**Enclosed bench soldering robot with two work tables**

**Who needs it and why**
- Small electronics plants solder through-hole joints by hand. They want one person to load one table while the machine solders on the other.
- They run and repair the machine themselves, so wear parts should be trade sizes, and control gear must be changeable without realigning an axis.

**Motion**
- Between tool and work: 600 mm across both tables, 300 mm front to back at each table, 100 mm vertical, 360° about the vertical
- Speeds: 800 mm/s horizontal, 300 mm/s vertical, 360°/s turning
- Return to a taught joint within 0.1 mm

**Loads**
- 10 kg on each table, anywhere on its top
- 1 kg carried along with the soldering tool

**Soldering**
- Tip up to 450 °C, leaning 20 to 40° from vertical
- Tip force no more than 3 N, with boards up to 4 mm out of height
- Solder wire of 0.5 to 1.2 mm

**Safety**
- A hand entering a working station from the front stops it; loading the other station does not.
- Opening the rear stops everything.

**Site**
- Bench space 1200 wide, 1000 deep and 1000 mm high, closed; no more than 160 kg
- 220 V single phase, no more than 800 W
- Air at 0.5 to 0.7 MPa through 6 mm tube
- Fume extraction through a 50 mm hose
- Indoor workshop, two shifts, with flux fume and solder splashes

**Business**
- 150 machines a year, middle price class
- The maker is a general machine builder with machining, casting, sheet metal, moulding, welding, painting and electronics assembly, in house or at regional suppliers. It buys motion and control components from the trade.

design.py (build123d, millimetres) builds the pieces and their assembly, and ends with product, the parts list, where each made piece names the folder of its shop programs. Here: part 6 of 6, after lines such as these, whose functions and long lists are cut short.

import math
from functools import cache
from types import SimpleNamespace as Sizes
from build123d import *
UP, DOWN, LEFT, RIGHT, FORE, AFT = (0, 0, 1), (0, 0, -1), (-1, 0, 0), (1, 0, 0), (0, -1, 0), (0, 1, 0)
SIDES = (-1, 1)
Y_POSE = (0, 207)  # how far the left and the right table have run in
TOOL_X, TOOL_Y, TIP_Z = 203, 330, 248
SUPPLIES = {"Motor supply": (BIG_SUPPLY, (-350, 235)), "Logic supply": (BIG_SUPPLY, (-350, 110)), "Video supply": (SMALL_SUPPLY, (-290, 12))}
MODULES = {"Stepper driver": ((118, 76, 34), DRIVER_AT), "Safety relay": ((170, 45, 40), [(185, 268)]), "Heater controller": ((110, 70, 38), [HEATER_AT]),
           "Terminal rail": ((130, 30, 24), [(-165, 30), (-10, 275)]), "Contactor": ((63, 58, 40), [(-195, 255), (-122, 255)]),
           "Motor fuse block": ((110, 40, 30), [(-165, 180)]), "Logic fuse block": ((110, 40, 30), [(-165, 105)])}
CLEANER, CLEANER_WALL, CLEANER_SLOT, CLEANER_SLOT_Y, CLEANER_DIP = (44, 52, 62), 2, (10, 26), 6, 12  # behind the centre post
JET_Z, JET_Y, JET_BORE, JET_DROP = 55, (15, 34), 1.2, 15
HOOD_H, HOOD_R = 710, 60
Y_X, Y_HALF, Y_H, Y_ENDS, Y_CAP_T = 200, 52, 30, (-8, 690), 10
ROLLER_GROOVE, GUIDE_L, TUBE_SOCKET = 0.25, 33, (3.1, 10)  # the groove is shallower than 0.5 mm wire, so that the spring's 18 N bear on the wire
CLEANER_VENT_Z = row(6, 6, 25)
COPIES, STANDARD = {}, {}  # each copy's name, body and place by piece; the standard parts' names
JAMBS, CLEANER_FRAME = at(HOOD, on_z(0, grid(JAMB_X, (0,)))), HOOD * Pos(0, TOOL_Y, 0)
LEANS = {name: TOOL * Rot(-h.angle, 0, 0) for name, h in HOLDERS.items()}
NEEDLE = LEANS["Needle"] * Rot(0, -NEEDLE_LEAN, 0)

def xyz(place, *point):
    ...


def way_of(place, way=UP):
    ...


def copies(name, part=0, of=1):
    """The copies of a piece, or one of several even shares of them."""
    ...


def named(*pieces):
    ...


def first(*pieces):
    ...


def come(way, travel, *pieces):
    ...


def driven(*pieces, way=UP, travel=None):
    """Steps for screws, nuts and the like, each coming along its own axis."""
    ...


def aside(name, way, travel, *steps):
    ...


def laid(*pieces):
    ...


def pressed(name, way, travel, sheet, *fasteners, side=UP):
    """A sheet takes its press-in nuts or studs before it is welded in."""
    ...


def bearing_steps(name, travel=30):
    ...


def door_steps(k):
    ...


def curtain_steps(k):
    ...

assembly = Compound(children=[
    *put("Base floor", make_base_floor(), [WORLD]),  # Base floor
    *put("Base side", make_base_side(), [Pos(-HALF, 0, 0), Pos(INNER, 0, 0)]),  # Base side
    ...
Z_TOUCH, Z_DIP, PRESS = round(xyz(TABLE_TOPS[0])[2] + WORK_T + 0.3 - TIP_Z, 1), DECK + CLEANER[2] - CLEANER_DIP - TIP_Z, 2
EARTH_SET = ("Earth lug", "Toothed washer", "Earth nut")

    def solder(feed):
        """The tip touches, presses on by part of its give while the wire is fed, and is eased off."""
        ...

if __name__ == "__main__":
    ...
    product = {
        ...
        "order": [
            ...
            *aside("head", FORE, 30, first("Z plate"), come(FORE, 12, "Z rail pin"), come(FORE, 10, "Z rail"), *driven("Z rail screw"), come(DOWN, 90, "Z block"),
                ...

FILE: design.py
                   *aside("R drive", DOWN, 100, first("Spline housing"), *bearing_steps("Sleeve"), come(DOWN, 42, "Spline sleeve"), come(UP, 25, "Spline retainer"), *driven(copies("Retainer screw", 0, 3)),
                          come(UP, 25, "Spline spacer"), come(UP, 40, "Spline nut"), come(UP, 20, "R pulley"), *driven("R pulley screw"),
                          come(UP, 25, "R switch", "Motor post", "Bumper post"), come(UP, 12, "Bumper-2"), *driven(copies("Switch screw", 4, 6)), laid("R belt"), come(UP, 15, "R vane"), *driven("Vane screw"),
                          *aside("R motor", UP, 30, first("R motor plate"), come(UP, 30, "R motor", "R motor shaft"), *driven("R motor screw"), come(DOWN, 25, "R pinion"), *driven("Pinion screw")),
                          *driven("Post screw")),
                   *driven(copies("Housing screw", 0, 2)), come(DOWN, 100, "Spline shaft"), come(UP, 14, "Shaft nut"), *driven(copies("Retainer screw", 1, 3)),
                   *aside("cover", FORE, 130, first("Head cover"), come(RIGHT, 5, "Plug bracket nut"), come(UP, 5, "Head cap"), come(LEFT, 5, "Plug bracket"), *driven("Plug bracket screw"),
                          come(DOWN, 40, "Iron socket", "Socket boot"), come(UP, 40, "Socket nut")), *driven("Head cover screw"),
                   *aside("feeder", AFT, 30, first("Feeder bracket"), come(AFT, 30, "Feed motor", "Feed motor shaft"), come(FORE, 25, "Feeder body"), *driven("Feed motor screw"),
                          come(FORE, 20, "Feed wheel"), *driven("Wheel screw"),
                          *aside("lever", FORE, 20, first("Pinch lever"), come(FORE, 10, "Roller shim"), come(FORE, 10, "Roller", "Roller inner ring"), *driven("Roller screw")),
                          come(FORE, 20, "Lever pivot"), come(RIGHT, 25, "Pinch spring"), *driven("Pinch adjuster"),
                          *driven("Wire guide", travel=GUIDE_L + 2), come(FORE, 10, "Wire sensor", "Reel axle"), *driven(copies("Switch screw", 5, 6), copies("Reel screw", 0, 2)),
                          come(FORE, 45, "Solder reel"), come(FORE, 5, "Reel washer"), *driven(copies("Reel screw", 1, 2))), *driven("Feeder screw"),
                   come(AFT, 10, "Junction box"), *driven("Junction screw"),
                   *aside("tool", DOWN, 32, first("Shaft clamp"), come(LEFT, 15, "Tool rail"), *driven("Tool rail screw"), come(DOWN, 40, "Tool block"), come(LEFT, 10, "Angle plate"),
                          *driven("Tool block screw"), come(UP, 25, "Stop bolt"), come(UP, 30, "Spring rod"), come(UP, 25, "Iron spring"), come(UP, 12, "Spring nut"),
                          *aside("needle", RIGHT, 10, first("Needle holder"), come(RIGHT, 15, "Needle swivel"), *driven("Swivel screw"), come(way_of(NEEDLE), 75, "Feed needle"), *driven("Needle screw")),
                          come(RIGHT, 10, "Iron holder", "Microscope holder"), *driven("Holder screw"), come(way_of(LEANS["Microscope"]), 60, "Microscope"),
                          *aside("iron", way_of(LEANS["Iron"]), 90, first("Soldering iron", "Iron tip"), come(way_of(LEANS["Iron"]), 90, "Iron collar"), *driven("Collar screw")),
                          *driven("Iron clamp screw", "Microscope clamp screw")), *driven("Key screw", "Clamp screw"), come(DOWN, 10, "Iron plug", "Plug boot")),
            *driven("Arm screw"), come(UP, 10, "Zone switch"), *driven("Zone screw"), come(AFT, 10, "Zone cam"), *driven("Cam screw"),
            *pressed("chain arm", AFT, 10, "Chain arm", copies("Chain nut", 1, 2)), *driven("Chain arm screw"), come(UP, 25, "Drag chain"), *driven(copies("Chain screw", 1, 2)),
            *aside("hood", UP, HOOD_H, first("Hood front"), come(UP, 12, "Lamp stud"),
                   *pressed("left wall", LEFT, 30, "Left hood side", copies("Side window stud", 0, 2), copies("Earth stud", 3, 5), side=DOWN),
                   *pressed("right wall", RIGHT, 30, "Right hood side", copies("Side window stud", 1, 2), side=DOWN),
                   come(RIGHT, 40, "Side rail-1"), come(LEFT, 40, "Side rail-2"), come(AFT, 25, "Monitor bracket"),
                   *(step for k, nuts in enumerate((slice(2), slice(2, 6), slice(6, 8))) for step in pressed(f"jamb {k + 1}", AFT, 25, copies("Front jamb", k, 3), COPIES["Curtain nut"][nuts])),
                   come(AFT, 25, "Jamb foot"), come(AFT, 30, "Header rail", "Corner post"), *pressed("rear wall", AFT, 10, "Hood back", "Port nut"), come(FORE, 30, "Rear sill", "Door rail"), come(FORE, 30, "Door jamb"),
                   *(come(RIGHT, 20, f"{name}-4") for name in EARTH_SET), come(FORE, 10, COPIES["Grommet"][1:]),
                   *driven("Side window", travel=20), *driven("Side window nut", travel=8), come(AFT, 5, "Port cap"), *aside("fume flange", AFT, 5, first("Hose flange"), come(AFT, 10, "Hose spigot")), *driven("Port screw"), come(FORE, 20, "Door catch"), {"put": named("Catch screw"), "path": [[0, -60, 0], [0, 0, -HOOD_H]]},
                   come(FORE, 40, "Monitor", "Screen"), *driven("Monitor screw"), come(DOWN, 10, "Work lamp"), come(DOWN, 8, "Lamp nut"), *door_steps(0), *door_steps(1)),
            # What is put in under the hood passes through the openings, over their sill.
            *({"put": named(copies("Hood screw", k, 2)), "path": [[0, 0, 20], [-side * 100, 0, 0], [0, 0, 150], [0, -700, 0]]} for k, side in enumerate(SIDES)),
            *({"put": named(copies("Jamb screw", k, 3)), "path": [[0, 0, 20], [0, 40, 0], [aside_by, 0, 0], [0, 0, 150], [0, -200, 0]]} for k, aside_by in enumerate((100, 100, -100))),
            *(step for k in range(4) for step in curtain_steps(k)),
            # The tray is wired on the bench, and takes the machine's leads as it stands drawn out.
            *aside("tray", FORE, 360, first("Tray"), come(DOWN, 12, "Board standoff", "Earth stud-5"), *(come(UP, 20, f"{name}-5") for name in EARTH_SET),
                   come(FORE, 5, "Tray knob"), *driven("Tray knob screw"), come(AFT, 12, "Heater controller", "Heater display"),
                   come(UP, 10, *SUPPLIES, *(name for name in MODULES if name != "Heater controller"), "Air valve", "Controller board"),
                   *driven("Supply screw", "Video supply screw", "Module screw", "Valve screw", "Board screw")), *driven("Tray screw"),
            *({"put": named(some), "path": way}
              for k, (sheet, way) in enumerate((("Left work sheet", [[0, 0, 120], [0, -300, 0]]), ("Right work sheet", [[0, 0, 10], [0, -200, 0], [0, 0, 110], [0, -300, 0]])))
              for some in (sheet, copies("Tape", k, 2)))],
        "show": [
            *solder(90), {"move": {"Z": 10, "X": 30, "Y2": 20, "R": 90}, "seconds": 0.5}, *solder(180), {"move": {"Z": 60}, "seconds": 0.4},
            {"move": {"X": -TOOL_X, "Y1": 205, "Y2": -Y_POSE[1], "R": 0}, "seconds": 0.9}, {"move": {"Z": Z_DIP}, "seconds": 0.4}, {"move": {"Z": 30}, "seconds": 0.3},
            {"move": {"X": -2 * Y_X, "R": -90}, "seconds": 0.6}, *solder(270),
            {"move": {"Z": 30}, "seconds": 0.3}, {"move": {"X": 0, "Y1": 0, "Y2": 0, "Z": 0, "R": 0}, "seconds": 1.2}],
        "spec": {"grams": 131500, "volts": 220, "watts": 800, "hot": {"Iron tip-1": 450},
                 "flows": [{"of": "air", "bar": 6, "in": xyz(CLEANER_FRAME, 0, JET_Y[1] - 1, JET_Z), "out": xyz(CLEANER_FRAME, 0, 1 - CLEANER[1] / 2, CLEANER_VENT_Z[2]), "bore": 1}]}}
